Hello,

We supply motion units to machine builders, who fit them into their own assembly, sorting and dispensing machines. They keep asking for a small four-axis SCARA arm that bolts to a machine table. Please design one. We expect to sell 500 a year, at a middling price.

It should reach 400 mm and carry up to 6 kg including the gripper, though most jobs are nearer 2 kg. Our cabinet holds the drives, controller and emergency stop; it gives 220 V and up to 800 W for the motors. We need 130 mm of vertical stroke, down to table level, and work areas up to 100° either side of straight ahead. At full stretch the tool should manage 3.5 m/s; it should also lift at 700 mm/s and turn at 1,200°/s. It must return to a taught point within 0.05 mm. Expect two shifts a day for five years, in dry halls.

Space is tight: a footprint of 170 x 250 mm without plugs, 550 mm high, and 18 kg at most. The tables have four M8 threads, 170 x 130 mm apart, and a 6 mm dowel midway along each long side, 138 mm apart. Grippers have a 16 mm bore and are drawn on by a hollow M12 x 1 screw. Five signal wires and two 6 mm air lines must reach the top of the outer arm.

A power cut must not drop the load, and a trapped person must be freed with the drives off. After three months switched off, the arm must know its position without a homing run. After a repair, a fitter should find zero again with hand tools.

Our works is a machine shop with hand assembly and one arbor press. Tooling money covers only simple tools that open straight, without slides.

Regards

---

## What 6 kg at 400 mm does to each joint

The links are 195 and 205 mm long. At full stretch the payload brings 6 × 0.4² = 0.96 kg m² to the shoulder; with the arm I estimate 1.5. At the elbow it brings 6 × 0.205² = 0.25, or about 0.35 with the outer arm. The payload tilts the shoulder bearing with 6 × 9.81 × 0.4 = 24 N m, and the arm's own weight nearly doubles that. The lift carries 6.4 kg with shaft and collars, which is 63 N.

## Where the motors, screw and cables go

| Choice | Taken | Alternative, and why it loses |
|---|---|---|
| Shoulder and elbow gears | Strain wave units, 50:1, with crossed roller bearings | Planetary gears with 3′ of play: 0.35 mm at the tool, against 0.05 |
| Elbow motor | On the elbow axis | In the base, with a belt through the link: saves 0.85 kg × 0.195² = 0.03 of 1.5 kg m², and adds a belt that stretches |
| Lift and roll | One shaft with screw and spline tracks, and two turning nuts | A separate screw beside the shaft: a longer nose, and a crosshead travelling above it |
| Roll reduction | Two belt stages, 10:1 | One stage from 18 teeth: a 180-tooth pulley, 171 mm across in a 124 mm arm |
| Cables | Conduit outside | Through the joints: a 23 mm bundle where the motor shafts stand |

The lift and roll motors stand about 82 mm from the elbow. Over the nose they would add 1.28 × (0.205² − 0.082²) = 0.045 kg m².

## Torque and speed, axis by axis

| Axis | Motor and ratio | Rated / peak | Result | Motor speed |
|---|---|---|---|---|
| J1 | 400 W, 50:1 | 33 / 73 N m | 73 / 1.5 = 49 rad/s²; 375°/s in 0.13 s | 3,125 rpm |
| J2 | 200 W, 50:1 | 21 / 44 N m | 44 / 0.35 = 126 rad/s²; 480°/s in 0.07 s | 4,000 rpm |
| J3 | 100 W, 34:48 teeth, 16 mm lead | 150 / 400 N | 63 N to hold; 833 mm/s | 4,410 rpm |
| J4 | 100 W, 10:1 | 3 / 6 N m | 1,500°/s | 2,500 rpm |

J1's rated torque is less than half its peak. Cycles with 6 kg therefore need pauses or gentler ramps.

Turning the spline nut alone would also lift the shaft, so the controller turns the screw nut with it. J3's motor then reaches (3,124 + 250) × 48/34 = 4,760 rpm, which its supplier must allow.

## A load that can fall in two ways

The weight can drive the screw nut round, or turn the shaft down through a nut that is held. Both small motors therefore have brakes. J3's holds 0.32 × 48/34 × 2π / 0.016 = 177 N, 2.8 times the load. J4's holds 0.32 × 10 = 3.2 N m, against 63 × 0.016 / (2π) = 0.16. A button on top releases both.

Two clamped collars end the stroke on 6 mm rubber rings. A retaining ring backs the upper collar, so that a falling load can't push it off.

## Stopping the shoulder in a 6 mm gap

Only 6 mm separates base and link. A polyurethane sector on a hardened 16 mm pin hangs under the link and meets two cast lugs with 5 mm of overlap, 2° beyond the working range. Peak torque presses it with 73 / 0.066 = 1.1 kN, or 14 MPa on 16 × 5 mm.

A full-speed crash brings ½ × 1.5 × 6.5² = 32 J and, by estimate, 12 kN. That bends the pin with 12,000 × 5.5 / 402 = 164 MPa. The pin holds; the buffer is crushed and renewed. The rim of the pin's bore in the link sees about 168 MPa, near the yield of A356-T6, so it must be worked out and the heat treatment set. The elbow has a smaller stop of the same kind.

## Belts that fit without open pulleys

All three belts have a 3 mm pitch and round teeth. In each pair one pulley is plain, so it slides into a slack belt that the flanged one guides. Both motor plates and the intermediate bearing housing then slide in slots and are jacked tight.

The last belt carries 2 N m at its pinion. At 15 mm wide it should bear about 2.3 N m, to be confirmed by its supplier; at 9 mm it would bear about 1.4.

## Pieces for 500 arms a year

| Pieces | Material and process | What that asks of the shape |
|---|---|---|
| Base, inner link, outer arm frame | Aluminium A356, sand cast and milled | 6 to 7 mm walls, draft, stock on milled faces |
| Top cover, nose cover | ABS, injection moulded | 2.5 and 2 mm walls, straight pull |
| Rear panel, bottom cover, user plate, cable brackets | Steel DC01, laser cut; brackets bent | Flat blanks, square bends |
| Motor plates | Steel S235, laser cut, bent | 4 mm, to take threads |
| Motor adapters, link caps, stop sleeve | 6061-T6, turned | Pilots cut in one chucking on the adapters |
| Pulleys, pinion | 6061-T6 toothed bar, turned | Teeth run through; flanges are separate |
| Pulley flanges | 6061-T6, turned | Plain rings; the pinion's has a boss |
| Nut bracket, bearing housing | 6061-T6, milled | Bore and seat in one set-up |
| Intermediate shaft | 42CrMo4, turned and ground | 10 mm journal |
| Spacer, washers, tension sleeves | 11SMnPb30, turned | Plain rings |
| Stop collars | Stainless 303, turned and slit | Clamp screw |
| Joint buffers; stroke buffers | TPU, moulded; NBR, die cut | Draft; flat rings |
| Two circuit boards | FR4 | Spacer holes |

Milling the arm frame from solid would start with 310 × 124 × 55 mm, or 5.7 kg. Die casting needs dearer tools than the brief allows. Motors, reducers, ball screw spline, bearings, belts, seals and connectors are bought.

## Wires, air and the memory of position

Elbow, lift and roll cables, five user wires and two air tubes run through a 28.5 mm conduit from the base to the user plate above the elbow. Loops in the base let the rear panel come 80 mm out with everything connected.

Multi-turn encoders keep count on a 2.4 Ah cell: 2,400 / 0.4 mA = 6,000 h. Its board has two plugs, so a new cell goes on before the old one comes off.

## Assembly and repair

1. The J1 drive goes into the base, then reducer and link.
2. The outer arm is built on the bench: spline nut, intermediate shaft, roll motor, screw nut, lift motor, elbow motor.
3. It is screwed to the link from below.
4. The top cover is threaded over the harness's free end, which is then wired into the base. For service the cover slides up the conduit.

A 6 mm pin finds zero on J1 and J2. J3 is measured from the upper collar, J4 from the shaft's flat.

## Check against the brief

| Target | Verdict |
|---|---|
| 400 mm, 6 kg | Reach met. Droop, the bending of the lowered shaft at full speed and the bearings' tilting limit are to be tested. Lowered and at full speed, 6 kg bend the shaft with 6 × (6.54² × 0.195 + 14.92² × 0.205) × 0.192 = 62 N m, or 200 MPa without counting its grooves; makers commonly allow about 100. The controller must slow such moves, by limits worked out with the supplier |
| 220 V, 800 W | Met by rating: 400 + 200 + 100 + 100 W. Full ramps of J1 and J2 end at 73 × 6.54 + 44 × 8.38 = 846 W before losses, so the buyer must allow peaks or the controller soften them |
| 130 mm stroke to table level | Met: 150 mm, the last 10 below the table top |
| 100° each side | Met: 120° |
| 3.5 m/s, 700 mm/s, 1,200°/s | Met by sum: 6.54 × 0.4 + 8.38 × 0.205 = 4.3 m/s; 833 mm/s; 1,500°/s. A lowered 6 kg must go slower |
| Within 0.05 mm | To be tested |
| 170 x 250 mm, 550 mm high | Footprint met: 150 x 223 mm. Height 494 mm with the shaft on its upper buffer, and by estimate 510 mm at the conduit's arch with J1 turned to 120°; to be measured, and the conduit shortened if it is too high |
| 18 kg | Estimated 15 kg; to be weighed |
| Table and gripper | Met in size: M8 at 170 x 130 mm, dowels at 138 mm, shaft 16 mm with M12 x 1. Only 7 mm of shaft stands below the lower collar to enter the gripper, so the joint's stiffness is to be tested |
| Five wires, two air lines | Met: a 5-pole socket and two 6 mm unions on top |
| Load held | Met at rest: 177 N against 63 N. How far a load moving down at full speed runs on is to be tested |
| Person freed | To be tested on J1 and J2, which have no brakes and can be pushed. Missed on the lift in a power cut, as its button needs the cabinet's 24 V; when it is pressed, the load must be held by hand. Before any arm goes to a customer, the cabinet must back up the button's 24 V with a battery, and short the windings of both small motors while their drives are off, so that a released load sinks slowly. How slowly, and how hard it then is to lift by hand, is to be tested by then too |
| Three months off | Met by sum with a fresh cell: 250 days in all. Nights and weekends use it too, so it needs renewing about every nine months to keep three in reserve |
| Zero with hand tools | Met with a 6 mm pin and a caliper; 0.01 mm of play at J1's pin is 0.08 mm at the tool, so taught points need checking |
| Five years, two shifts (20,000 h) | Intermediate bearings about 30,000 h by estimate; reducers, ball screw spline, belts and cables to be worked out for the buyer's cycles, and tested. The shaft's openings have no seals, which dry halls allow |
| Simple tools, hand assembly | Met: the moulds have no slides |
| Middling price | Not costed; quotes for 500 a year are needed before release |

One limit remains. Folded far round, the arm could hit its own foot, plugs or conduit. The controller must keep the shaft out of a strip behind the shoulder, 100 mm to either side: 75 for half the foot, 17 for the lower collar's radius and 8 to spare. A gripper of more than 25 mm radius could still hit the foot, so its greatest radius, workpiece included, takes the collar's place in the controller's setting: 60 mm makes the strip 75 + 60 + 8 = 143 mm to either side. In front, the shaft comes no nearer than 185 mm to the shoulder, and the foot's corners lie 91 mm from it. Up to 185 − 91 − 8 = 86 mm of radius therefore needs no limit there; a wider gripper does.

The model doesn't have the cabinet's battery for the button, nor its shorting of the motor windings. The battery, for 24 V and 0.5 A, and the shorting contacts have to be worked out with the buyer, whose cabinet it is.

design.py (build123d, millimetres) builds the pieces and their assembly, and ends with product, the parts list, where each made piece names the folder of its shop programs. Its other words: bodies: what moves as one, the first standing still; joins: how the copies of a body hold; joints: a tree, each at 0 in the pose drawn; stops: copies that meet at the end of a range; couples: gears, screws, belts and cables; cables: drawn only; order: each copy with the way it comes from, and how far; show: about six seconds of the product at work; stands: false if it is held, hung or bolted down; mounted: what a wall, door or bench holds; part_of: the larger machine; yearly: how many are made in a year; spec: the ratings, loads, sizes and flows of such a product; drives: what moves each axis; tools: tool points with their payload; unit: two parts of one bought reducer or screw. Part 1 of 3:

FILE: design.py
"""Four-axis SCARA robot, 400 mm reach, 6 kg. J1 shoulder, J2 elbow, J3 lift, J4 roll."""

import functools
import math

from build123d import *


# ---- Skeleton: J1 stands on the origin, and the arm points along -x
LINK_L, ARM_L = 195, 205
REACH = LINK_L + ARM_L
BASE_H, LINK_Z, LINK_T, ARM_Z, BAND_H, COVER_H = 136, 142, 40, 193, 46, 112
J1_RANGE, J2_RANGE, J4_RANGE, LIFT_UP, LIFT_DOWN = 120, 125, 360, 10, 140
OVERSWING, OVERTRAVEL = 2, 4  # from the ends of the ranges to the buffers: degrees on J1 and J2, mm on J3
J3_STOPS = (-LIFT_DOWN - OVERTRAVEL, LIFT_UP + OVERTRAVEL)
FIT = 0.04  # play of a pilot, off the spigot
EDGE_BREAK = 0.4  # on the cut edges of base and link that a hand or a cable meets
PIN_PRESS, BEARING_PRESS, JOURNAL_PRESS = 0.03, 0.01, 0.005  # interference of a pin, and of a bearing in its housing and on its shaft
PITCH = {3: 0.5, 4: 0.7, 5: 0.8, 6: 1.0}
CLEAR = {3: 3.4, 4: 4.5, 5: 5.5, 6: 6.6, 8: 9}


def polar(r, angle, at=(0, 0)):
    return (at[0] + r * math.cos(math.radians(angle)), at[1] + r * math.sin(math.radians(angle)))


def circle_of(count, d, start=0, at=(0, 0)):
    return [polar(d / 2, start + k * 360 / count, at) for k in range(count)]


def both_sides(*points):
    return [(x, side * y) for x, y in points for side in (-1, 1)]


# ---- Servomotors: flange, corner circle, flange thickness, bolt circle, screw, pilot and its height, shaft and its length
FRAME_60 = dict(side=60, corner=80, flange=7, circle=70, screw=5, pilot=50, pilot_h=3, shaft=14, shaft_l=30, rotor=32, encoder=20, plug_y=5, plug_w=9)
FRAME_40 = dict(side=40, corner=54, flange=5, circle=46, screw=4, pilot=30, pilot_h=2.5, shaft=8, shaft_l=25, rotor=19, encoder=19, plug_y=8.5, plug_w=7)
J1_MOTOR_L, J2_MOTOR_L, BRAKED_MOTOR_L, BRAKE_L = 92, 74, 95, 27  # J3 and J4 have the same motor
MOTOR_60_HOLES = circle_of(4, FRAME_60["circle"], 45)
MOTOR_40_HOLES = circle_of(2, FRAME_40["circle"], 45)

# ---- Strain wave units, sizes 20 and 17; z runs from the motor side's face to the output face
SIZE_20 = dict(flange=93, flange_t=13, housing=72, output=58, length=38, pilot=56, teeth=52, screw=5, holes=circle_of(8, 82, 22.5), out_screw=6, out_holes=circle_of(8, 32), oring=62)
SIZE_17 = dict(flange=79, flange_t=12, housing=63, output=49.5, length=37, pilot=48, teeth=44, screw=4, holes=circle_of(6, 71), out_screw=5, out_holes=circle_of(6, 27), oring=52)
REDUCER_RATIO, ADAPTER_T, PILOT_DEPTH, OUTPUT_PROUD = 50, 16, 3.5, 2
ORING_CORD, GROOVE_W, GROOVE_DEPTH = 1.5, 2.2, 1.15
MOTOR_SEAL_D = FRAME_60["pilot"] + 2 * GROOVE_W  # the recess for the O-ring round the motor's pilot
HUB_FROM, HUB_TO = 6, 30.5  # the wave generator on the motor's shaft

# ---- End stops: a hardened pin in the link carries a polyurethane sector, which a recess keeps from turning
J1_STOP = dict(r=66, pin=16, width=22, half=20, seat=2)  # radius, pin, the buffer's width and half angle, depth of its recess
J2_STOP = dict(r=55, pin=12, width=17, half=15, seat=1)
BUFFER_T, BUFFER_CORNER, BUFFER_GRIP, BUFFER_PLAY, STOP_PIN_L = 8, 3, 0.3, 0.2, 32
J1_STOP_FACE, J2_STOP_FACE = 180 - J1_RANGE - OVERSWING - J1_STOP["half"], J2_RANGE + OVERSWING + J2_STOP["half"]

# ---- Zero positions: a 6 mm pin lines up J1 by a groove and a notch, and J2 by two reamed holes;
# J3 is measured from the upper collar, which lies against its retaining ring, and J4 from the shaft's flat
ZERO_PIN, ZERO_GROOVE, ZERO_NOTCH_H, J2_ZERO, ZERO_DEPTH = 6, (16, 4), 9, polar(38.5, 45), 8

# ---- Base
BASE_R, BASE_BACK, BASE_WALL, BASE_ROOF, BASE_DRAFT = 53.5, 161, 7, 7, 1
FOOT_FRONT, FOOT_BACK, FOOT_W, FOOT_T, FOOT_BLEND, FOOT_CORNER = -51, BASE_BACK + 1, 150, 12, 12, 6
FOOT_BOLTS, FOOT_SEAT_Z, FOOT_SEAT_D = both_sides((-30, 65), (140, 65)), 10.5, 17.5  # the seats take ISO 7089 M8 washers
FOOT_DOWELS, FOOT_DOWEL_D = both_sides((55, 69)), 6
ROOM_BACK, LEDGE_Z, LEDGE_T, PLATE_SEAT_D = 148, 112, 14, 94
MOTOR_OPENING, PLUG_NOTCH = 63, (42, 21)
LUG_IN, LUG_BACK, LUG_Y, LUG_H, LUG_STOCK, SWEEP_DEPTH = 54, 68, (20, 46.5), 5, 2, 1.5  # the two lugs that stop J1
GREASE_AT = (0, 122)  # x and z
CONDUIT_D, CONDUIT_X, FITTING_HOLE = 28.5, 103, 32.4
PANEL_X, PANEL_Z, PANEL_SIZE, WINDOW_SIZE, PANEL_T = 154, 70, (88, 108), (72, 92), 2
PANEL_SCREWS = both_sides((-48, 39), (48, 39))  # height from the panel's middle, and y
FLOOR_RECESS, FLOOR_T, FLOOR_SCREWS = 4.5, 1.5, both_sides((20, 55), (110, 55))

# ---- Inner link: origin on J1, at its underside
LINK_R1, LINK_R2, LINK_DRAFT, LINK_EDGE, LINK_WALL, LINK_ROOF, LINK_RIB = 52.5, 36.5, 1, 2.5, 6, 7, 5
POCKET_EDGE = 1.5  # cast round the pockets' mouths
LINK_POCKETS = [(-84, -117, LINK_RIB), (-122, -155, 26)]  # from x, to x, and the middle rib, whose wide part takes the J2 stop pin
J1_OUTPUT_Z = LEDGE_Z + ADAPTER_T + SIZE_20["length"] - LINK_Z
J2_OUTPUT_Z, J2_WEB = LINK_T - OUTPUT_PROUD, 12
HEAD_ROOM, HOUSING_ROOM = (96, 5), 75  # diameter and depth over the reducer's screws; diameter round its housing
CAP_D, CAP_T, CAP_BORE, CAP_DEPTH = 52, 1.5, 47, 8
CAP_RING, CAP_CORD, CAP_GLAND, CAP_GROOVE, CAP_LEAD_ANGLE = 45, 1, 0.8, (3.2, 4.6), 30  # the O-ring that holds a cap, squeezed by a fifth; its groove, from and to
CAP_VENT = 1.5  # lets out the air behind a cap, which would push it off its seat
PRY_D, PRY_DEPTH, PRY_R = 6, 2.5, 27  # a notch beside each cap, to lever it out
J1_STOP_PIN, J2_STOP_PIN = (-J1_STOP["r"], 0), (J2_STOP["r"] - LINK_L, 0)

# ---- Outer arm frame: origin on J2, at its underside
NOSE = (-ARM_L, 0)
ARM_PLAN = [(-6, 62), (-105, 62), (-ARM_L, 48)]  # centres and radii
ARM_DRAFT, ARM_WALL, ARM_FLOOR, COLLAR_D, COLLAR_H = 1.5, 7, 7, 90, 9
DOG_FRONT = 48  # the dog on the collar meets the link's buffer with either flank
J2_FACE_Z = LINK_Z + J2_OUTPUT_Z + SIZE_17["length"] - ARM_Z
J2_SEAT_Z, J2_FLANGE_D, J2_WELL_D, J2_HEAD_DEPTH = J2_FACE_Z - SIZE_17["flange_t"], 82, 84, 6
NOSE_WELL, NOSE_WALL_X, SIDE_PAD = 29.5, -181, (-27, 40)
NOSE_PAD_Z, PAD_Z, BELT_ROOM = 19, 15, 3  # the cast pads that the seats are sunk into; the pocket over the last J4 belt
FLOOR_STEPS = [(-157, 60, PAD_Z), (-121, -46, ARM_FLOOR)]  # from x, to x and height

# ---- Ball screw spline, 16 x 16, compact nuts
SHAFT_D, SHAFT_BORE, LEAD, SHAFT_Z, SHAFT_L, BALL_GROOVE = 16, 11, 16, 130, 350, 2.4
TOOL_FLAT, TOOL_THREAD = (0.8, 7), (12, 12)  # a flat (depth, length) clocks the tool, and a hollow M12 x 1 screw draws it on
CLIP_GROOVE, CLIP_T = (15.2, 1.1), 1  # DIN 471 16 x 1, behind the upper collar
RING_D, RING_L, NUT_FLANGE_D, NUT_FLANGE_T, NUT_CIRCLE, SPIGOT_D = 42, 18, 54, 4, 48, 32.5
SPLINE_NUT_L, SPLINE_NUT_Z, SPLINE_SEAT_Z, SPLINE_HOLES = 46.4, -11, 17, circle_of(6, 25)
SCREW_NUT_L, SCREW_NUT_Z, SCREW_SEAT_Z, SCREW_HOLES = 38, 44, 68, circle_of(6, 25.5)
NUT_HOLES = circle_of(6, NUT_CIRCLE)
BRACKET_D, BRACKET_T, BRACKET_HUB, BRACKET_RELIEF = 77, 12, 58, (27, 6)
BRACKET_SCREWS, BRACKET_DOWELS = [polar(34.5, a) for a in (95, 155, 205, 265)], [polar(34.5, 125), polar(34.5, 240)]
STOP_COLLAR_D, STOP_COLLAR_T, LOW_COLLAR_Z, HIGH_COLLAR_Z = 34, 11, 137, 466
CLAMP_X, CLAMP_SEAT, SLIT = 12, 4, 1.5
STROKE_BUFFER_D, STROKE_BUFFER_T, SHAFT_ROOM, SLEEVE_T = 32, 6, 17, 5

# ---- Belt drives: GT3 with 3 mm pitch, whose round teeth fill their grooves without play
BELT_PITCH, BELT_BACK, UNDER_PITCH, TOOTH_DEPTH, TOOTH_R, TIP_R = 3, 1.27, 0.76, 1.14, 0.95, 0.25
MODULE = BELT_PITCH / math.pi
J3_TEETH, J4_TEETH, ROLL_TEETH = (34, 48), (18, 60), (20, 60)
J3_BELT_L, J4_BELT_L, ROLL_BELT_L = 381, 282, 231
J3_BELT_Z, J4_BELT_Z, ROLL_BELT_Z, NARROW, WIDE = 39.5, 25.5, -14.5, 9, 15
FLANGE_T, BELT_SIDE, FLANGE_PLAY, TOOTH_LEAD = 1, 0.5, 0.02, 1
BEAD_W, BEAD_H = 0.4, 0.5  # the seat's end is rolled over the flange
SEAT_L = FLANGE_T + 2 * BEAD_H


def pulley_d(teeth):
    return teeth * MODULE - UNDER_PITCH


def centres(length, teeth):
    """Centre distance of two pulleys under a stock belt."""
    free, step = length - BELT_PITCH * sum(teeth) / 2, (teeth[1] - teeth[0]) * MODULE
    return round((free + math.sqrt(free**2 - 2 * step**2)) / 4, 1)


IDLER = (-ARM_L + centres(ROLL_BELT_L, ROLL_TEETH), 0)
J3_MOTOR = polar(centres(J3_BELT_L, J3_TEETH), 10.5, NOSE)
J4_MOTOR, J4_TURN = polar(centres(J4_BELT_L, J4_TEETH), -19, IDLER), -12  # its plate is turned, so that the front post stands clear between the belt's runs
IDLER_SEAT_Z, IDLER_Z, IDLER_BODY, IDLER_GUIDE, IDLER_EAR, IDLER_EAR_T, IDLER_FOOT_T = 13, (3.5, 28.5), 32, 32.2, 21, 5, 7
IDLER_SLACK, IDLER_PULL, JACK_PIN_X, IDLER_TAIL = 4, 1.5, 24, 36  # the housing slides toward the nose to take the belt, and is jacked away from it
BEARING = dict(bore=10, outer=26, width=8, flange=28, flange_t=2, rings=(14.8, 22))  # F6000
END_FLOAT = 0.3  # under the upper bearing's flange, so that the clamped inner rings don't load the balls
J3_POST_Z, J4_POST_Z, POST_D, POST_X = 52, 39.5, 12, 28
MOTOR_PLATE_T, TAB_X, TAB_H, TONGUE_W, JACK_Z, JACK_L, SLEEVE_D, SLEEVE_H = 4, 40.5, 18, 14, 10.5, 12, 11, 9
PLATE_SLOT_L, PLATE_SLOT_SHIFT = 7.5, 0.5
FLANGE_SEATS, FLANGE_RIM, MOTOR_HUBS = {18: 13.6, 48: 40}, {18: 21, 20: 22, 48: 49}, {18: 13.6, 34: 18}  # by the pulley's teeth
MOTOR_HUB_L, SET_SCREW_Z, IDLER_KEY, IDLER_KEY_Z, IDLER_TOP, IDLER_DISC_T = 7.5, -4.2, (3, 8), (8, 48), 53, 2

# ---- Top cover: origin on J2, at its rim
COVER_INSET, COVER_WALL, COVER_DRAFT, COVER_EDGE, COVER_BLEND = 5, 2.5, 2.5, 9, 4
SLOPE_FROM, SLOPE_R, SLOPE_ANGLE = -71, 150, 24.5
SHOULDER_X, SHOULDER_Z = (-126, -72), 88  # above this line the flanks cut across the bend of the plan
BOSS_D, BOSS_TOP, RECESS_FLARE, COVER_HOLE, WINDOW_GAP, NOSE_HOLE = 41, 90, 45, 5, 0.6, 37
COVER_SCREWS, SPACER_H, RECESS_R = both_sides((-ARM_L + 16, 36.5), (13, 45)), 20, 6
GATE_X, GATE_RELIEF = -55, (22, 9, 1)  # the cover's gate lies under its far rim, over a relief in the frame
USER_PLATE, USER_PLATE_T, USER_PLATE_Z = (-84, 30, 66), 2, COVER_H + BAND_H - 3  # from x, to x, width
LEG_X, LEG_Y, LEG_IN, LEG_OUT, LEG_T = (-24, 2), 36, 22, 53, 2
LEG_SCREWS, USER_SCREWS = both_sides((-18, 47.5), (-4, 47.5)), both_sides((-18, 27), (-4, 27))
ARM_FITTING, BUTTON, LAMP, USER_SOCKET, ARM_AIR = (3, 0), (-53, -22), (-74, -22), (-62, -5), both_sides((-38, 9))

# ---- Nose cover: origin on the shaft, at the frame's underside; depth, front radius and rear radius of each step
NOSE_STEPS, NOSE_BOSS, NOSE_WALL = [(10.5, 35, 21), (20.5, 33.5, 17)], (35, 49), 2
NOSE_ROOT, NOSE_EDGE = NOSE_WALL / 2, 0.5  # radii in the corners, and on the edges and the narrow ledge
NOSE_SCREWS = both_sides((-14, 39), (40, 31))

# ---- Rear panel and boards: origin in the panel's middle; x is up and y across
POWER_SOCKET, SIGNAL_SOCKET, BASE_USER, BASE_AIR, EARTH_STUD = (-28, -17), (-28, 17), (-1, 25), [(-1, -25), (-1, -7)], (-1, 9)
BATTERY_BOARD, BATTERY_BOARD_AT, BATTERY_BOARD_HOLES = (30, 60), (26, 0), both_sides((0, 25))
BRAKE_BOARD, BRAKE_BOARD_Z, BRAKE_BOARD_HOLES = (46, 30), 87, both_sides((0, 10))
BOARD_T, STANDOFF_H, BATTERY_X, HOLDER_SCREWS = 1.6, 8, 112, both_sides((0, 10))
LEG_EARTH = (7, 87)
STANDOFF_D, CLINCH_D, BATTERY_D, BATTERY_Z, CLIP_THREAD, ELBOW_DROP = 4.2, 4.2, 14.5, 16, 7.5, 31

# ---- Small pieces
MOTOR_THREAD, FRAME_THREAD, SHORT_THREAD, NUT_THREAD, PLUG_THREAD, END_THREAD = 10.5, 9.5, 7.5, 9, 8, 8.5  # depths
PIN_DEPTH, DOWEL_DEPTH, DOWEL_PROUD, SPOT_FACE, PILOT_RECESS = 25.5, 8, 7, 0.5, 1.5
HUB_WASHER, MOTOR_KEY = (20, 5.5, 3), (5, 16, 19)  # outside, bore, thickness; the key's width, length and place
CAP_L, CAP_ROOM, CAP_PLAY, CAP_SEAT, ELBOW_WELL = 6, 43.5, 0.1, 52.6, 44
IDLER_HUB_D, IDLER_WINDOW_D, IDLER_RECESS, IDLER_RELIEF, KEYWAY_TO, SPACER_D, SPACER_BORE, WASHER_ROOM, NUT_FACE_D = 14, 7, 50, (31, 1), 6.4, 13, 10.2, 9.5, 56
KEYED_HUB_D = 16  # on top of the intermediate pulley, with a wall round the keyway
BRACKET_BACK, SLEEVE_BELL, SLEEVE_RELIEF = 7, (40, 34, 11.5), (38, 1.5)  # the bell's outside, inside and depth; the relief over the turning nut


# ---- Features that the pieces share; each works on the part that is being built
def round_about(*circles):
    """The outline drawn tight round circles (x, y, r), given anticlockwise."""
    ways = []
    for (ax, ay, ar), (bx, by, br) in zip(circles, circles[1:] + circles[:1]):
        ways.append(math.degrees(math.atan2(by - ay, bx - ax) - math.acos((ar - br) / math.hypot(bx - ax, by - ay))))
    with BuildSketch() as sketch:
        with BuildLine():
            for k, (x, y, r) in enumerate(circles):
                nx, ny, nr = circles[(k + 1) % len(circles)]
                sweep = (ways[k] - ways[k - 1]) % 360
                if 1e-6 < sweep < 360 - 1e-6:
                    CenterArc((x, y), r, ways[k - 1], sweep)
                Line(polar(r, ways[k], (x, y)), polar(nr, ways[k], (nx, ny)))
        make_face()
    return sketch.sketch


def discs(d, at=((0, 0),)):
    with BuildSketch() as sketch:
        with Locations(*at):
            Circle(d / 2)
    return sketch.sketch


def boxes(w, h, r=0, at=((0, 0),)):
    with BuildSketch() as sketch:
        with Locations(*at):
            RectangleRounded(w, h, r) if r else Rectangle(w, h)
    return sketch.sketch


def hexagon(across):
    with BuildSketch() as sketch:
        RegularPolygon(across / 2, 6, major_radius=False)
    return sketch.sketch


def slots(length, width, at):
    with BuildSketch() as sketch:
        with Locations(*at):
            SlotOverall(length, width)
    return sketch.sketch


def outline(*points):
    with BuildSketch() as sketch:
        with BuildLine():
            Polyline(*points, close=True)
        make_face()
    return sketch.sketch


def sector(inner, outer, start, end, corner, at=(0, 0)):
    """The part of a ring between two angles."""
    with BuildSketch() as sketch:
        with BuildLine():
            CenterArc(at, outer, start, end - start)
            Line(polar(outer, end, at), polar(inner, end, at))
            CenterArc(at, inner, end, start - end)
            Line(polar(inner, start, at), polar(outer, start, at))
        make_face()
        fillet(sketch.vertices(), corner)
    return sketch.sketch


def pad(sketch, z0, z1, mode=Mode.ADD, on=Plane.XY):
    extrude(on.offset(z0) * sketch, z1 - z0, dir=on.z_dir, mode=mode)


def cut(sketch, z0, z1, on=Plane.XY):
    pad(sketch, z0, z1, Mode.SUBTRACT, on)


def drafted(sketch, z0, z1, draft, edge=0, mode=Mode.ADD):
    """The sketch lies at z0 and narrows toward z1, where its edge may be rounded."""
    for face in sketch.faces():
        solid = Solid.extrude_taper(face if face.normal_at().Z > 0 else -face, (0, 0, abs(z1 - z0)), draft)
        if edge:
            solid = solid.fillet(edge, solid.faces().sort_by(Axis.Z)[-1].edges())
        add(Pos(0, 0, z0) * (solid if z1 > z0 else solid.mirror(Plane.XY)), mode=mode)


def rooted(sketch, z0, z1, draft, root, edge=0):
    """A drafted boss that stands on the face at z0, with a fillet at its root."""
    with BuildPart() as boss:
        drafted(sketch, 0, abs(z1 - z0), draft, edge)
        pad(offset(sketch, root + 0.5, mode=Mode.PRIVATE), -1, 0)
        fillet(boss.faces().filter_by_position(Axis.Z, 0, 0)[0].inner_wires()[0].edges(), root)
    add(Pos(0, 0, z0) * (boss.part if z1 > z0 else boss.part.mirror(Plane.XY)))


def turned(*profile, at=((0, 0),), mode=Mode.ADD, on=Plane.XY):
    """Revolves a profile of (diameter, z) about upright axes."""
    solid = revolve(Plane.XZ * outline(*[(d / 2, z) for d, z in dict.fromkeys(profile)]), Axis.Z, mode=Mode.PRIVATE)
    add([on.location * Pos(x, y) * solid for x, y in at], mode=mode)


def tap_depths(size, depth):
    """Core diameter, and how deep it is drilled under a blind thread."""
    return size - PITCH[size], depth + 2.5 * PITCH[size]


def drill_point(d):
    return d / 2 * math.tan(math.radians(20))


def blind(d, at, z, depth, way=-1, on=Plane.XY):
    turned((0, z), (d, z), (d, z + way * depth), (0, z + way * (depth + drill_point(d))), at=at, mode=Mode.SUBTRACT, on=on)


def tapped(size, at, z, depth, way=-1, on=Plane.XY):
    core, deep = tap_depths(size, depth)
    steps = [(0, 0), (size, 0), (size, depth), (core, depth), (core, deep), (0, deep + drill_point(core))]
    turned(*[(d, z + way * s) for d, s in steps], at=at, mode=Mode.SUBTRACT, on=on)


def bore(d, z, depth, way=-1, at=((0, 0),), lead=0.5, angle=45):
    """A seat with its lead-in, at that angle to the axis."""
    turned((0, z), (d + 2 * lead, z), (d, z + way * lead / math.tan(math.radians(angle))), (d, z + way * depth), (0, z + way * depth), at=at, mode=Mode.SUBTRACT)


def moved(points, by):
    return [(x + by[0], y + by[1]) for x, y in points]


# ---- Base
PANEL_PLANE = Plane((PANEL_X, 0, PANEL_Z), x_dir=(0, 0, 1), z_dir=(-1, 0, 0))  # z points into the base
BASE_LEAN = math.tan(math.radians(BASE_DRAFT))
REAR_FACE = Plane((BASE_BACK - PANEL_Z * BASE_LEAN, 0, PANEL_Z), x_dir=(-BASE_LEAN, 0, 1), z_dir=(-1, 0, -BASE_LEAN))
GREASE_PLANE = Plane((GREASE_AT[0], 0, GREASE_AT[1]), x_dir=(1, 0, 0), z_dir=(0, -1, 0))


def base_plan(radius, back, corner):
    return round_about((0, 0, radius), (back - corner, corner - radius, corner), (back - corner, radius - corner, corner))


def floor_plan(play=0):
    """The bottom cover's outline."""
    with BuildSketch() as sketch:
        add(base_plan(BASE_R - 2.5 - play, ROOM_BACK + 5 - play, 9 - play))
        add(boxes(106 - 2 * play, 126 - 2 * play, 7 - play, [(65, 0)]))
        fillet([v for v in sketch.vertices() if abs(abs(v.Y) - BASE_R + 2.5 + play) < 0.01 and 5 < v.X < 125], 4 + play)
    return sketch.sketch


def panel_plan(play=0):
    return boxes(PANEL_SIZE[1] + 2 * play, PANEL_SIZE[0] + 2 * play, 6 + play)


def window_plan():
    return boxes(WINDOW_SIZE[1], WINDOW_SIZE[0], 10)


def motor_opening():
    with BuildSketch() as sketch:
        RectangleRounded(MOTOR_OPENING, MOTOR_OPENING, 7)
        add(boxes(*PLUG_NOTCH, 7, [(PLUG_NOTCH[0] / 2, 0)]))
    return sketch.sketch


def foot_plan():
    side, front, back = FOOT_W / 2 - FOOT_CORNER, FOOT_FRONT + FOOT_CORNER, FOOT_BACK - FOOT_CORNER
    return round_about((0, 0, BASE_R + 1), *[(x, y, FOOT_CORNER) for x, y in ((front, -side), (back, -side), (back, side), (front, side))])


def lug_plan(side):
    """As cast, with stock on the face that the buffer meets."""
    face, (near, far) = J1_STOP_FACE + LUG_STOCK, LUG_Y
    corners = [polar(LUG_IN, face), polar(far / math.sin(math.radians(face)), face), (LUG_BACK, far), (LUG_BACK, near), (math.sqrt(LUG_IN**2 - near**2), near)]
    with BuildSketch() as sketch:
        Polygon(*[(x, side * y) for x, y in corners[::-side]], align=None)
        fillet(sketch.vertices(), 2)
    return sketch.sketch


def buffer_sweep(side):
    """The buffer's way over the base, up to the lug."""
    reach = J1_STOP["width"] / 2 + 2
    return sector(J1_STOP["r"] - reach, J1_STOP["r"] + reach, *sorted((side * J1_STOP_FACE, side * 85)), 3.2)


def zero_groove():
    return slots(ZERO_GROOVE[0], ZERO_PIN, [(LINK_R1 + (ZERO_GROOVE[0] - ZERO_PIN) / 2, 0)])


@functools.cache
def base_outside():
    with BuildPart() as part:
        drafted(base_plan(BASE_R, BASE_BACK, 6), 0, BASE_H, BASE_DRAFT, 2)
        pad(boxes(300, 200, at=[(55, 0)]), 0, FOOT_T)
        fillet(part.faces().filter_by_position(Axis.Z, FOOT_T, FOOT_T)[0].inner_wires()[0].edges(), FOOT_BLEND)
        drafted(foot_plan(), 0, BASE_H + 1, BASE_DRAFT, mode=Mode.INTERSECT)
        for side in (-1, 1):
            rooted(lug_plan(side), BASE_H, BASE_H + LUG_H + LUG_STOCK, 2, 2)
    return part.part


@functools.cache
def base_room():
    """What the sand core leaves hollow."""
    room = base_plan(BASE_R - BASE_WALL, ROOM_BACK, 8)
    with BuildSketch() as behind_ledge:
        add(room)
        Circle(BASE_R, mode=Mode.SUBTRACT)
        fillet(behind_ledge.vertices().filter_by_position(Axis.X, 0, BASE_R), 6)
    with BuildPart() as part:
        drafted(room, 0, LEDGE_Z - LEDGE_T, BASE_DRAFT, 3)
        drafted(behind_ledge.sketch, 0, BASE_H - BASE_ROOF, BASE_DRAFT, 3)
    return part.part


def make_base():
    with BuildPart() as part:
        add(base_outside())
        add(base_room(), mode=Mode.SUBTRACT)
        cut(foot_plan(), BASE_H + LUG_H, BASE_H + LUG_H + LUG_STOCK)
        for side in (-1, 1):
            cut(buffer_sweep(side), BASE_H - SWEEP_DEPTH, BASE_H + LUG_H)
        cut(zero_groove(), BASE_H - ZERO_GROOVE[1], BASE_H + 1)
        bore(PLATE_SEAT_D, BASE_H, BASE_H - LEDGE_Z)
        cut(motor_opening(), LEDGE_Z - LEDGE_T, LEDGE_Z)
        cut(discs(SIZE_20["screw"], SIZE_20["holes"]), LEDGE_Z - LEDGE_T - 1, LEDGE_Z)
        bore(FITTING_HOLE, BASE_H, BASE_ROOF, at=[(CONDUIT_X, 0)], lead=EDGE_BREAK)
        cut(discs(CLEAR[4]), PLATE_SEAT_D / 2 - 1, BASE_R, GREASE_PLANE)
        cut(discs(FOOT_SEAT_D, FOOT_BOLTS), FOOT_SEAT_Z, FOOT_T + FOOT_BLEND)
        cut(discs(CLEAR[8], FOOT_BOLTS), 0, FOOT_T)
        cut(discs(FOOT_DOWEL_D, FOOT_DOWELS), 0, FOOT_T + 1)
        cut(floor_plan(), 0, FLOOR_RECESS)
        chamfer(part.faces().sort_by(Axis.Z)[0].edges(), EDGE_BREAK)
        tapped(4, FLOOR_SCREWS, FLOOR_RECESS, SHORT_THREAD, 1)
        cut(panel_plan(0.5), PANEL_X - FOOT_BACK, 0, PANEL_PLANE)
        extrude(REAR_FACE.offset(-2) * panel_plan(2.5 + EDGE_BREAK), 3, dir=REAR_FACE.z_dir, taper=45, mode=Mode.SUBTRACT)  # breaks the seat's edge
        cut(window_plan(), 0, 12, PANEL_PLANE)
        cut(discs(4, PANEL_SCREWS), 0, 12, PANEL_PLANE)
    return part.part


# ---- Inner link
ELBOW = (-LINK_L, 0)
PRY_NOTCHES = [(-PRY_R, 0), (PRY_R - LINK_L, 0)]


def link_plan(inset=0):
    return round_about((0, 0, LINK_R1 - inset), (*ELBOW, LINK_R2 - inset))


def link_pockets():
    """Two rows of pockets, open below, between the ribs."""
    with BuildSketch() as sketch:
        for front, back, rib in LINK_POCKETS:
            add(boxes(front - back, LINK_R1, at=both_sides(((front + back) / 2, (LINK_R1 + rib) / 2))))
        add(link_plan(LINK_WALL), mode=Mode.INTERSECT)
        fillet(sketch.vertices(), 6)
    return sketch.sketch


def buffer_plan(stop, axis, heading=0):
    return sector(stop["r"] - stop["width"] / 2, stop["r"] + stop["width"] / 2, heading - stop["half"], heading + stop["half"], BUFFER_CORNER, axis)


def buffer_seats():
    return [offset(plan, BUFFER_PLAY, mode=Mode.PRIVATE) for plan in (buffer_plan(J1_STOP, (0, 0), 180), buffer_plan(J2_STOP, ELBOW))]


@functools.cache
def link_casting():
    with BuildPart() as part:
        drafted(link_plan(), LINK_T, 0, LINK_DRAFT, LINK_EDGE)
        fillet(part.faces().sort_by(Axis.Z)[-1].edges(), LINK_EDGE)
        drafted(link_pockets(), 0, LINK_T - LINK_ROOF, 1.5, 3, Mode.SUBTRACT)
        fillet(part.faces().sort_by(Axis.Z)[0].inner_wires().edges(), POCKET_EDGE)
    return part.part


def make_inner_link():
    with BuildPart() as part:
        add(link_casting())
        # shoulder: the reducer reaches in from below, and its screws go in from above
        bore(HEAD_ROOM[0], 0, HEAD_ROOM[1], 1, lead=EDGE_BREAK)
        bore(HOUSING_ROOM, HEAD_ROOM[1], J1_OUTPUT_Z - PILOT_RECESS - HEAD_ROOM[1], 1, lead=EDGE_BREAK)
        bore(SIZE_20["output"], J1_OUTPUT_Z - PILOT_RECESS, PILOT_RECESS, 1, lead=0.3)
        bore(CAP_SEAT, LINK_T, CAP_T, lead=EDGE_BREAK)
        bore(CAP_BORE, LINK_T - CAP_T, CAP_DEPTH - CAP_T, angle=CAP_LEAD_ANGLE)
        cut(discs(CLEAR[6], SIZE_20["out_holes"]), J1_OUTPUT_Z, LINK_T)
        cut(discs(PRY_D, PRY_NOTCHES[:1]), LINK_T - PRY_DEPTH, LINK_T)
        cut(buffer_seats()[0], 0, J1_STOP["seat"])
        blind(J1_STOP["pin"] - PIN_PRESS, [J1_STOP_PIN], J1_STOP["seat"], PIN_DEPTH, 1)
        cut(discs(ZERO_PIN, [(LINK_R1, 0)]), 0, ZERO_NOTCH_H)
        # elbow: the reducer stands on top, and its screws go in from below
        cut(discs(SIZE_17["housing"] + 2, [ELBOW]), LINK_T - SPOT_FACE, LINK_T)
        bore(SIZE_17["output"], LINK_T - SPOT_FACE, PILOT_RECESS, at=[ELBOW], lead=0.3)
        bore(CAP_SEAT, 0, CAP_T, 1, [ELBOW], EDGE_BREAK)
        bore(CAP_BORE, CAP_T, CAP_DEPTH - CAP_T, 1, [ELBOW], angle=CAP_LEAD_ANGLE)
        cut(discs(ELBOW_WELL, [ELBOW]), 0, J2_OUTPUT_Z - J2_WEB)
        cut(discs(CLEAR[5], moved(SIZE_17["out_holes"], ELBOW)), 0, LINK_T)
        cut(discs(PRY_D, PRY_NOTCHES[1:]), 0, PRY_DEPTH)
        cut(buffer_seats()[1], LINK_T - J2_STOP["seat"], LINK_T)
        blind(J2_STOP["pin"] - PIN_PRESS, [J2_STOP_PIN], LINK_T - J2_STOP["seat"], PIN_DEPTH)
        cut(discs(ZERO_PIN, moved([J2_ZERO], ELBOW)), 0, LINK_T)
    return part.part


# ---- Outer arm frame
POSTS = {z: circle_of(2, 2 * POST_X, turn, at) for z, at, turn in ((J3_POST_Z, J3_MOTOR, 0), (J4_POST_Z, J4_MOTOR, J4_TURN))}
IDLER_SCREWS, JACK_PIN = both_sides((IDLER[0], IDLER_EAR)), (IDLER[0] + JACK_PIN_X, 0)
COLLAR_PLANE = Plane((0, 0, -COLLAR_H / 2 - 0.5), x_dir=(1, 0, 0), z_dir=(0, -1, 0))


def arm_plan(inset=0):
    back, waist, nose = [(x, 0, r - inset) for x, r in ARM_PLAN]
    return round_about(back, waist, nose, waist)


def tub_plan():
    """The frame's inside at its rim: solid round the nose, and with a pad on each side of J2."""
    with BuildSketch() as sketch:
        add(arm_plan(ARM_WALL + 1.2))
        add(boxes(100, 200, at=[(NOSE_WALL_X - 50, 0)]), mode=Mode.SUBTRACT)
        add(boxes(100, 40, at=both_sides((SIDE_PAD[0] + 50, SIDE_PAD[1] + 20))), mode=Mode.SUBTRACT)
        add(slots(50 + 2 * NOSE_WELL, 2 * NOSE_WELL, [(-ARM_L + 25, 0)]))
        fillet([v for v in sketch.vertices() if min(abs(v.X - NOSE_WALL_X), abs(v.X - SIDE_PAD[0]), abs(abs(v.Y) - SIDE_PAD[1])) < 0.01], 6)
    return sketch.sketch


def idler_pad():
    front, back = IDLER[0] - IDLER_SLACK, IDLER[0] + IDLER_PULL
    return round_about((front, -IDLER_EAR, 10), (back, -IDLER_EAR, 10), (IDLER[0] + IDLER_TAIL, 0, 10), (back, IDLER_EAR, 10), (front, IDLER_EAR, 10), (front, 0, 18))


def idler_slots(width, at, way=1):
    """As long as the bearing housing's travel; way is 1 in the frame and -1 in the housing."""
    return slots(width + IDLER_SLACK + IDLER_PULL, width, moved(at, (way * (IDLER_PULL - IDLER_SLACK) / 2, 0)))


def collar_plan():
    tip = -DOG_FRONT / math.cos(math.radians(J2_STOP_FACE))
    with BuildSketch() as sketch:
        Circle(COLLAR_D / 2)
        Polygon((0, 0), polar(tip, J2_STOP_FACE), polar(tip, -J2_STOP_FACE), align=None)
        fillet([v for v in sketch.vertices() if v.X < 0], 2)
    return sketch.sketch


def gate_relief():
    return slots(*GATE_RELIEF[:2], [(GATE_X, ARM_PLAN[0][1] - COVER_INSET - GATE_RELIEF[1] / 2 + 0.5)])


def belt_room():
    return round_about((*NOSE, 31), (*IDLER, 14))


def floor_step(front, back):
    with BuildSketch() as sketch:
        add(tub_plan())
        add(boxes(back - front, 200, at=[((front + back) / 2, 0)]), mode=Mode.INTERSECT)
        fillet([v for v in sketch.vertices() if min(abs(v.X - front), abs(v.X - back)) < 0.01], 6)
    return sketch.sketch


@functools.cache
def frame_casting(stock=0):
    """With stock on the rim and the posts."""
    with BuildPart() as part:
        drafted(arm_plan(), 0, BAND_H + stock, ARM_DRAFT)
        drafted(tub_plan(), BAND_H, NOSE_PAD_Z, ARM_DRAFT, 3, Mode.SUBTRACT)
        for front, back, z in FLOOR_STEPS:
            drafted(floor_step(front, back), BAND_H, z, ARM_DRAFT, 3, Mode.SUBTRACT)
        if stock:
            cut(tub_plan(), BAND_H, BAND_H + stock)
        for z, places in POSTS.items():
            for at in places:
                rooted(discs(POST_D + 2 * (z - ARM_FLOOR) * math.tan(math.radians(ARM_DRAFT)), [at]), ARM_FLOOR, z + stock, ARM_DRAFT, 3)
        rooted(collar_plan(), 0, -COLLAR_H, 3, 2, 1)
    return part.part


def make_outer_arm_frame():
    with BuildPart() as part:
        add(frame_casting())
        # J2 reducer
        cut(discs(J2_WELL_D), J2_SEAT_Z, BAND_H)
        bore(SIZE_17["housing"], J2_SEAT_Z, J2_SEAT_Z + COLLAR_H)
        tapped(4, SIZE_17["holes"], J2_SEAT_Z, FRAME_THREAD)
        cut(discs(4 - PITCH[4], SIZE_17["holes"]), -COLLAR_H, J2_SEAT_Z)  # the cores are drilled from below
        cut(discs(4 - PITCH[4]), 0, COLLAR_D / 2, COLLAR_PLANE)  # grease for the crossed rollers
        cut(discs(4), COLLAR_D / 2 - PLUG_THREAD, COLLAR_D / 2, COLLAR_PLANE)
        blind(ZERO_PIN, [J2_ZERO], -COLLAR_H, ZERO_DEPTH, 1)
        # spline nut, nut bracket and intermediate shaft
        cut(discs(NUT_FACE_D, [NOSE]), SPLINE_SEAT_Z, BAND_H)
        cut(idler_pad(), IDLER_SEAT_Z, NOSE_PAD_Z)
        bore(RING_D, SPLINE_SEAT_Z, SPLINE_SEAT_Z, at=[NOSE])
        tapped(3, moved(NUT_HOLES, NOSE), SPLINE_SEAT_Z, SHORT_THREAD)
        cut(discs(3 - PITCH[3], moved(NUT_HOLES, NOSE)), 0, SPLINE_SEAT_Z)
        tapped(4, moved(BRACKET_SCREWS, NOSE), BAND_H, FRAME_THREAD)
        blind(4 - PIN_PRESS, moved(BRACKET_DOWELS, NOSE), BAND_H, DOWEL_DEPTH)
        cut(idler_slots(IDLER_GUIDE, [IDLER]), 0, IDLER_SEAT_Z)
        blind(4 - PIN_PRESS, [JACK_PIN], IDLER_SEAT_Z, DOWEL_DEPTH)
        tapped(4, IDLER_SCREWS, IDLER_SEAT_Z, SHORT_THREAD)
        cut(belt_room(), 0, BELT_ROOM)
        # motor plates, cable bracket and covers
        for z, at in POSTS.items():
            tapped(4, at, z, FRAME_THREAD)
        tapped(4, COVER_SCREWS + LEG_SCREWS, BAND_H, FRAME_THREAD)
        cut(gate_relief(), BAND_H - GATE_RELIEF[2], BAND_H)
        tapped(3, moved(NOSE_SCREWS, NOSE), 0, SHORT_THREAD, 1)
    return part.part


# ---- Covers
def user_plate_plan(play=0):
    front, back, width = USER_PLATE
    return round_about((front + 6, 6 - width / 2, 6 + play), (back - width / 2, 0, width / 2 + play), (front + 6, width / 2 - 6, 6 + play))


def cover_side(inset):
    """Side view: a level roof that curves down into the sloping nose."""
    centre, radius = (SLOPE_FROM, COVER_H - SLOPE_R), SLOPE_R - inset
    knee = polar(radius, 90 + SLOPE_ANGLE, centre)
    tip = polar(140, 180 + SLOPE_ANGLE, knee)
    with BuildSketch() as sketch:
        with BuildLine():
            CenterArc(centre, radius, 90, SLOPE_ANGLE)
            Polyline(knee, tip, (tip[0], -1), (70, -1), (70, COVER_H - inset), (SLOPE_FROM, COVER_H - inset))
        make_face()
    return sketch.sketch


def shoulder_plan(inset):
    back, waist, nose = [(x, 0, r - inset) for x, r in ARM_PLAN]
    front, rear = (SHOULDER_X[0], 0, waist[2] + (nose[2] - waist[2]) * (SHOULDER_X[0] - waist[0]) / (nose[0] - waist[0])), (SHOULDER_X[1], 0, waist[2])
    return round_about(back, rear, front, nose, front, rear)


@functools.cache
def cover_body(inset=0):
    """The top cover's outside, or with the wall as inset its inside."""
    with BuildPart() as flanks:
        drafted(arm_plan(COVER_INSET + inset), 0, SHOULDER_Z - inset, COVER_DRAFT)
        pad(boxes(SHOULDER_X[1] - SHOULDER_X[0] + 16, 200, at=[(sum(SHOULDER_X) / 2, 0)]), 0, COVER_H, Mode.INTERSECT)
    with BuildPart() as part:
        drafted(shoulder_plan(COVER_INSET + inset), 0, COVER_H + 5, COVER_DRAFT)
        pad(cover_side(inset), -70, 70, Mode.INTERSECT, Plane.XZ)
        roof = [f for f in part.faces() if f.normal_at().Z > 0.5]
        fillet([e for f in roof for e in f.edges() if sum(e in g.edges() for g in roof) == 1], COVER_EDGE - inset)
        add(flanks.part)
        for x, y in COVER_SCREWS:
            way, r = math.copysign(75 if x > 0 else 95, y), RECESS_R + 1.6 + inset
            recess = round_about((x, y, r), (*polar(30, way - RECESS_FLARE, (x, y)), r), (*polar(30, way + RECESS_FLARE, (x, y)), r))
            drafted(recess, COVER_H + 5, SPACER_H + COVER_WALL - inset, 1, 1.5 + inset, Mode.SUBTRACT)
            fillet(part.edges(Select.NEW), max(COVER_BLEND - inset, 0.8))
        drafted(discs(BOSS_D + 1.5 - 2 * inset, [NOSE]), BOSS_TOP - 45, BOSS_TOP, 1)
        fillet(part.edges(Select.NEW), COVER_BLEND + inset)
    return part.part


def make_top_cover():
    with BuildPart() as part:
        add(cover_body())
        add(cover_body(COVER_WALL), mode=Mode.SUBTRACT)
        cut(user_plate_plan(WINDOW_GAP), COVER_H - 10, COVER_H + 1)
        cut(discs(COVER_HOLE, COVER_SCREWS), SPACER_H - 1, SPACER_H + COVER_WALL + 1)
    return part.part


@functools.cache
def nose_body(inset=0):
    """The nose cover's outside, or with the wall as inset its inside."""
    with BuildPart() as part:
        top = 0
        for (depth, front, rear), edge in zip(NOSE_STEPS, (NOSE_EDGE, NOSE_ROOT if inset else NOSE_EDGE + NOSE_WALL)):
            drafted(round_about((0, 0, front - inset), (IDLER[0] + ARM_L, 0, rear - inset)), top, inset - depth, 1.5, edge)
            top = inset - depth + 1
        drafted(discs(NOSE_BOSS[1] - 2 * inset), top, inset - NOSE_BOSS[0], 1.5, NOSE_ROOT if inset else NOSE_EDGE)
        floor, ledge = [face.inner_wires().edges() for face in part.faces().filter_by(Plane.XY).sort_by(Axis.Z)[1:3]]
        fillet(floor, NOSE_ROOT + inset)
        fillet(ledge, NOSE_EDGE)
    return part.part


def nose_outside():
    with BuildPart() as part:
        add(nose_body())
        for x, y in NOSE_SCREWS:
            drafted(round_about((x, y, 4.5), (x + (6 if x < 0 else -6), y / 2, 10)), 0, -NOSE_WALL, 2)
            fillet(part.edges(Select.NEW), NOSE_ROOT)
    return part.part


def make_nose_cover():
    with BuildPart() as part:
        add(nose_outside())
        add(nose_body(NOSE_WALL), mode=Mode.SUBTRACT)
        cut(discs(NOSE_HOLE), -NOSE_BOSS[0], 0)
        cut(discs(CLEAR[3], NOSE_SCREWS), -NOSE_WALL, 0)
    return part.part


# ---- Sheet pieces
def make_bottom_cover():
    with BuildPart() as part:
        pad(floor_plan(0.5), 0, FLOOR_T)
        cut(discs(CLEAR[4], FLOOR_SCREWS), 0, FLOOR_T)
        cut(discs(CLEAR[3], moved(HOLDER_SCREWS, (BATTERY_X, 0))), 0, FLOOR_T)
    return part.part


def make_rear_panel():
    with BuildPart() as part:
        pad(panel_plan(), 0, PANEL_T)
        cut(discs(CLEAR[4], PANEL_SCREWS), 0, PANEL_T)
        cut(discs(25.3, [POWER_SOCKET, SIGNAL_SOCKET]), 0, PANEL_T)
        cut(discs(12.3, [BASE_USER, *BASE_AIR]), 0, PANEL_T)
        cut(discs(STANDOFF_D, moved(BATTERY_BOARD_HOLES, BATTERY_BOARD_AT)), 0, PANEL_T)
        cut(discs(4, [EARTH_STUD]), 0, PANEL_T)
    return part.part


def make_user_plate():
    with BuildPart() as part:
        pad(user_plate_plan(), 0, USER_PLATE_T)
        cut(discs(FITTING_HOLE, [ARM_FITTING]), 0, USER_PLATE_T)
        cut(discs(12.3, [BUTTON, LAMP, USER_SOCKET, *ARM_AIR]), 0, USER_PLATE_T)
        cut(discs(CLEAR[3], USER_SCREWS), 0, USER_PLATE_T)
    return part.part


LEG_H, LEG_MIDDLE = USER_PLATE_Z - BAND_H, sum(LEG_X) / 2
LEG_WEB = Plane((0, LEG_T, 0), x_dir=(1, 0, 0), z_dir=(0, -1, 0))  # on its outer face; z points into the arm


def bent(points, t):
    """Section of a strip along a line of (u, v) with square bends; the inner radius is the thickness."""
    with BuildSketch() as sketch:
        with BuildLine():
            FilletPolyline(*points, radius=1.5 * t)
        trace(line_width=t)
    return sketch.sketch


def make_cable_bracket():
    """A Z of sheet; two of them carry the user plate over the J2 motor."""
    width, half = LEG_X[1] - LEG_X[0], LEG_T / 2
    with BuildPart() as part:
        pad(bent([(LEG_OUT - LEG_Y, half), (half, half), (half, LEG_H - half), (LEG_IN - LEG_Y, LEG_H - half)], LEG_T), -width / 2, width / 2, on=Plane.YZ)
        cut(discs(CLEAR[4], moved(LEG_SCREWS[1::2], (-LEG_MIDDLE, -LEG_Y))), 0, LEG_T)
        cut(discs(CLINCH_D, moved(USER_SCREWS[1::2], (-LEG_MIDDLE, -LEG_Y))), LEG_H - LEG_T, LEG_H)
        cut(discs(STANDOFF_D, moved(BRAKE_BOARD_HOLES, (0, BRAKE_BOARD_Z))), 0, LEG_T, LEG_WEB)
        cut(discs(4, [LEG_EARTH]), 0, LEG_T, LEG_WEB)
    return part.part


def motor_plate_plan(back):
    """The flat of the motor plate, with its tongue as far as back."""
    side = FRAME_40["side"] + 2
    with BuildSketch() as sketch:
        RectangleRounded(side, side, 5)
        add(slots(2 * POST_X + TONGUE_W + 3, TONGUE_W, [(0, 0)]))
        add(boxes(back, TONGUE_W, at=[(back / 2, 0)]))
        add(boxes(20, 20, at=[(back + 10, 0)]), mode=Mode.SUBTRACT)
        fillet([v for v in sketch.vertices() if abs(abs(v.X) - side / 2) < 0.01 and abs(v.Y) < TONGUE_W / 2 + 0.01], 2)
        Circle(FRAME_40["pilot"] / 2 + 0.2, mode=Mode.SUBTRACT)
        add(slots(PLATE_SLOT_L, CLEAR[4], [(PLATE_SLOT_SHIFT + side * POST_X, 0) for side in (-1, 1)]), mode=Mode.SUBTRACT)
    return sketch.sketch


JACK_PLANE = Plane((TAB_X, 0, JACK_Z), x_dir=(0, 1, 0), z_dir=(1, 0, 0))


def make_motor_plate():
    """It slides in its slots; the tension screw in the tab pushes against the sleeve on the rear post."""
    t = MOTOR_PLATE_T
    with BuildPart() as part:
        pad(motor_plate_plan(TAB_X - t - 1), 0, t)
        pad(bent([(TAB_X - t - 1, t / 2), (TAB_X + t / 2, t / 2), (TAB_X + t / 2, TAB_H)], t), -TONGUE_W / 2, TONGUE_W / 2, on=Plane.XZ)
        cut(discs(FRAME_40["screw"], [(x, -y) for x, y in MOTOR_40_HOLES]), 0, t)
        cut(discs(3), 0, t, JACK_PLANE)
    return part.part


def ring(outer, inner, t, lead=0):
    with BuildPart() as part:
        turned((inner, 0), (outer, 0), (outer, t), (inner, t))
        if lead:
            chamfer(part.edges().filter_by(GeomType.CIRCLE), lead)
    return part.part


def joint_buffer(stop):
    """Origin on its pin, at the face in the recess. A crash at full speed crushes it, and it is renewed."""
    with BuildPart() as part:
        drafted(buffer_plan(stop, (-stop["r"], 0)), 0, BUFFER_T, 1)
        cut(discs(stop["pin"] - BUFFER_GRIP), 0, BUFFER_T)
    return part.part


def make_j1_buffer():
    return joint_buffer(J1_STOP)


def make_j2_buffer():
    return joint_buffer(J2_STOP)


def make_stroke_buffer():
    return ring(STROKE_BUFFER_D, SHAFT_ROOM, STROKE_BUFFER_T)


def board(size, holes):
    with BuildPart() as part:
        pad(boxes(*size, 2), 0, BOARD_T)
        cut(discs(3.2, holes), 0, BOARD_T)
    return part.part

def make_battery_board():
    return board(BATTERY_BOARD, BATTERY_BOARD_HOLES)


def make_brake_board():
    return board(BRAKE_BOARD, BRAKE_BOARD_HOLES)


# ---- Turned and milled pieces of J1 and J2
GREASE_PORT = Plane((0, 0, GREASE_AT[1] - LEDGE_Z), x_dir=(1, 0, 0), z_dir=(0, -1, 0))


def adapter(d, size):
    """Between motor (at z = 0) and reducer, with an O-ring toward each."""
    groove = size["oring"] + ORING_CORD
    turned((0, 0), (d - 1, 0), (d, 0.5), (d, ADAPTER_T - 0.5), (d - 1, ADAPTER_T), (0, ADAPTER_T))
    cut(discs(groove + GROOVE_W) - discs(groove - GROOVE_W), ADAPTER_T - GROOVE_DEPTH, ADAPTER_T)
    cut(discs(MOTOR_SEAL_D), 0, GROOVE_DEPTH)
    cut(discs(CLEAR[size["screw"]], size["holes"]), 0, ADAPTER_T)
    tapped(FRAME_60["screw"], MOTOR_60_HOLES, 0, MOTOR_THREAD, 1)


def make_j1_support_plate():
    with BuildPart() as part:
        adapter(PLATE_SEAT_D - FIT, SIZE_20)
        bore(FRAME_60["pilot"], GROOVE_DEPTH, ADAPTER_T, 1, lead=0.3)
        bore(SIZE_20["pilot"], ADAPTER_T, PILOT_DEPTH)
        cut(discs(3.3), 0, PLATE_SEAT_D / 2, GREASE_PORT)
        cut(discs(4), PLATE_SEAT_D / 2 - PLUG_THREAD, PLATE_SEAT_D / 2, GREASE_PORT)
    return part.part


def make_j2_motor_flange():
    with BuildPart() as part:
        adapter(J2_FLANGE_D, SIZE_17)
        bore(FRAME_60["pilot"], GROOVE_DEPTH, PILOT_DEPTH - GROOVE_DEPTH, 1, lead=0.3)
        bore(SIZE_17["pilot"], ADAPTER_T, ADAPTER_T)
        cut(discs(7.5, SIZE_17["holes"]), 0, J2_HEAD_DEPTH)
    return part.part


def make_wave_generator_washer():
    return ring(*HUB_WASHER, 0.3)


CAP_SKIRT, CAP_ROOT = CAP_BORE - CAP_PLAY, CAP_BORE - 2 * CAP_GLAND


def make_link_cap():
    """It is pushed in by hand once the reducer's screws are tight; the O-ring in its skirt holds it, and the well behind it is vented."""
    with BuildPart() as part:
        turned((0, 0), (CAP_D - 0.6, 0), (CAP_D, 0.3), (CAP_D, CAP_T), (CAP_SKIRT, CAP_T), (CAP_SKIRT, CAP_L - 0.5), (CAP_SKIRT - 1, CAP_L), (CAP_ROOM, CAP_L), (CAP_ROOM, CAP_T), (0, CAP_T))
        cut(discs(CAP_D) - discs(CAP_ROOT), *CAP_GROOVE)
        cut(discs(CAP_VENT), 0, CAP_T)
    return part.part


# ---- Pulleys: z = 0 where the teeth begin
@functools.cache
def teeth_plan(teeth):
    """Section of the toothed bar that a pulley is cut from."""
    rim = pulley_d(teeth)
    with BuildSketch() as sketch:
        Circle(rim / 2)
        add(discs(2 * TOOTH_R, circle_of(teeth, rim + 2 * (TOOTH_R - TOOTH_DEPTH))), mode=Mode.SUBTRACT)
        fillet([v for v in sketch.vertices() if abs(math.hypot(v.X, v.Y) - rim / 2) < 0.001], TIP_R)
    return sketch.sketch


def tooth_lead(teeth, z, way):
    """Profile of the chamfer on the end of the teeth that enters the belt."""
    rim = pulley_d(teeth)
    return [(rim - 2 * TOOTH_LEAD, z), (rim + 0.4, z + way * (TOOTH_LEAD + 0.2))]


def chamfer_teeth(teeth, z, way):
    start, end = tooth_lead(teeth, z, way)
    turned(start, end, (end[0], z), mode=Mode.SUBTRACT)


NARROW_FACE, WIDE_FACE = NARROW + 2 * BELT_SIDE, WIDE + 2 * BELT_SIDE
NARROW_PLAIN, WIDE_PLAIN = NARROW_FACE + TOOTH_LEAD, WIDE_FACE + TOOTH_LEAD  # the pulleys without flanges
SET_SCREW_PLANES = [Plane((0, 0, SET_SCREW_Z), z_dir=way) for way in ((1, 0, 0), (0, 1, 0))]


def flange_seat(teeth, z, way, staked):
    """Profile from the end of the teeth outward, as turned or as rolled over the flange."""
    seat, over = FLANGE_SEATS[teeth], FLANGE_T + BEAD_H
    bead = [(seat, FLANGE_T), (seat + 2 * BEAD_W, FLANGE_T), (seat + 2 * BEAD_W, over), (seat - 2 * BEAD_W, over), (seat - 2 * BEAD_W, SEAT_L)]
    return [(d, z + way * s) for d, s in [(seat, 0), *(bead if staked else [(seat, SEAT_L)])]]


def motor_hub(teeth):
    hub = MOTOR_HUBS[teeth]
    return [(hub - 0.6, -MOTOR_HUB_L), (hub, 0.3 - MOTOR_HUB_L)]


def motor_bore(teeth, top):
    bore(FRAME_40["shaft"], top, top + MOTOR_HUB_L, lead=0.3)
    for plane in SET_SCREW_PLANES:
        cut(discs(3), 0, MOTOR_HUBS[teeth], plane)


def make_j3_motor_pulley():
    """It is lowered into the slack belt."""
    teeth = J3_TEETH[0]
    with BuildPart() as part:
        pad(teeth_plan(teeth), 0, NARROW_PLAIN)
        chamfer_teeth(teeth, 0, 1)
        turned((0, -MOTOR_HUB_L), *motor_hub(teeth), (MOTOR_HUBS[teeth], 0), (0, 0))
        motor_bore(teeth, NARROW_PLAIN)
    return part.part


def make_j4_motor_pulley(staked=True):
    teeth, top = J4_TEETH[0], NARROW_FACE + SEAT_L
    with BuildPart() as part:
        pad(teeth_plan(teeth), 0, NARROW_FACE)
        turned((0, -MOTOR_HUB_L), *motor_hub(teeth), (MOTOR_HUBS[teeth], -SEAT_L), *flange_seat(teeth, 0, -1, staked)[::-1], *flange_seat(teeth, NARROW_FACE, 1, staked), (0, top))
        motor_bore(teeth, top)
    return part.part


def flange_bevel(teeth, way=1):
    """Profile of a flange's side toward the belt, at z = 0."""
    return [(FLANGE_RIM[teeth] - 3, 0), (FLANGE_RIM[teeth], 0.4 * way)]


def pulley_flange(teeth):
    bore_d = FLANGE_SEATS[teeth] + FLANGE_PLAY
    with BuildPart() as part:
        turned((bore_d + 0.6, 0), *flange_bevel(teeth), (FLANGE_RIM[teeth], FLANGE_T), (bore_d, FLANGE_T), (bore_d, 0.3))
    return part.part


def make_small_pulley_flange():
    return pulley_flange(J4_TEETH[0])


def make_large_pulley_flange():
    return pulley_flange(J3_TEETH[1])


SCREW_PULLEY_WEB = SCREW_NUT_Z - J3_BELT_Z + BELT_SIDE


def make_screw_nut_pulley(staked=True):
    """Its flanges carry the belt while the nut is fitted."""
    teeth, top = J3_TEETH[1], NARROW_FACE + SEAT_L
    with BuildPart() as part:
        pad(teeth_plan(teeth), 0, NARROW_FACE)
        turned((0, -SEAT_L), *flange_seat(teeth, 0, -1, staked)[::-1], *flange_seat(teeth, NARROW_FACE, 1, staked), (0, top))
        bore(SPIGOT_D, top, top - SCREW_PULLEY_WEB)
        cut(discs(SHAFT_ROOM), -SEAT_L, top)
        cut(discs(CLEAR[3], SCREW_HOLES), -SEAT_L, SCREW_PULLEY_WEB)
        cut(discs(6, SCREW_HOLES), -SEAT_L, SCREW_PULLEY_WEB - 3)
    return part.part


ROLL_Z = ROLL_BELT_Z - BELT_SIDE
SPLINE_PULLEY_WEB = SPLINE_NUT_Z - ROLL_Z
SPLINE_HUB_L = ARM_Z + ROLL_Z - (LOW_COLLAR_Z + STOP_COLLAR_T + J3_STOPS[1] + STROKE_BUFFER_T)


def make_spline_nut_pulley():
    """It is pushed up into the slack belt, and its hub is the upper stop of the stroke."""
    teeth = ROLL_TEETH[1]
    with BuildPart() as part:
        pad(teeth_plan(teeth), 0, WIDE_PLAIN)
        chamfer_teeth(teeth, WIDE_PLAIN, -1)
        pad(discs(STOP_COLLAR_D), -SPLINE_HUB_L, 0)
        bore(SPIGOT_D, WIDE_PLAIN, WIDE_PLAIN - SPLINE_PULLEY_WEB)
        cut(discs(SHAFT_ROOM), -SPLINE_HUB_L, WIDE_PLAIN)
        cut(discs(CLEAR[3], SPLINE_HOLES), -SPLINE_HUB_L, SPLINE_PULLEY_WEB)
        cut(discs(6, SPLINE_HOLES), -SPLINE_HUB_L, SPLINE_PULLEY_WEB - 5)
    return part.part


IDLER_PULLEY_Z = J4_BELT_Z - BELT_SIDE
IDLER_HUB = (IDLER_Z[1] - IDLER_PULLEY_Z, IDLER_TOP + 0.5 + ROLL_Z - IDLER_PULLEY_Z)  # from the upper bearing to the end washer
IDLER_WINDOWS = circle_of(4, 2 * IDLER_EAR)


def keyed_bore(z0, z1):
    """For the intermediate shaft and a DIN 6885 3 x 3 key."""
    bore(BEARING["bore"], z0, z1 - z0, 1)
    cut(boxes(KEYWAY_TO, IDLER_KEY[0], at=[(KEYWAY_TO / 2, 0)]), z0, z1)


def idler_relief():
    return discs(IDLER_RELIEF[0]) - discs(IDLER_HUB_D)


def make_intermediate_pulley():
    """It reaches down over the upper bearing; the housing's screws are reached through its windows."""
    teeth, (low, high) = J4_TEETH[1], IDLER_HUB
    with BuildPart() as part:
        pad(teeth_plan(teeth), 0, NARROW_PLAIN)
        chamfer_teeth(teeth, NARROW_PLAIN, -1)
        pad(discs(KEYED_HUB_D), NARROW_PLAIN, high)
        cut(discs(IDLER_RECESS), 0, low)
        cut(idler_relief(), low, low + IDLER_RELIEF[1])
        keyed_bore(low, high)
        cut(discs(IDLER_WINDOW_D, IDLER_WINDOWS), 0, NARROW_PLAIN)
    return part.part


def make_pinion():
    with BuildPart() as part:
        pad(teeth_plan(ROLL_TEETH[0]), 0, WIDE_FACE)
        keyed_bore(0, WIDE_FACE)
    return part.part
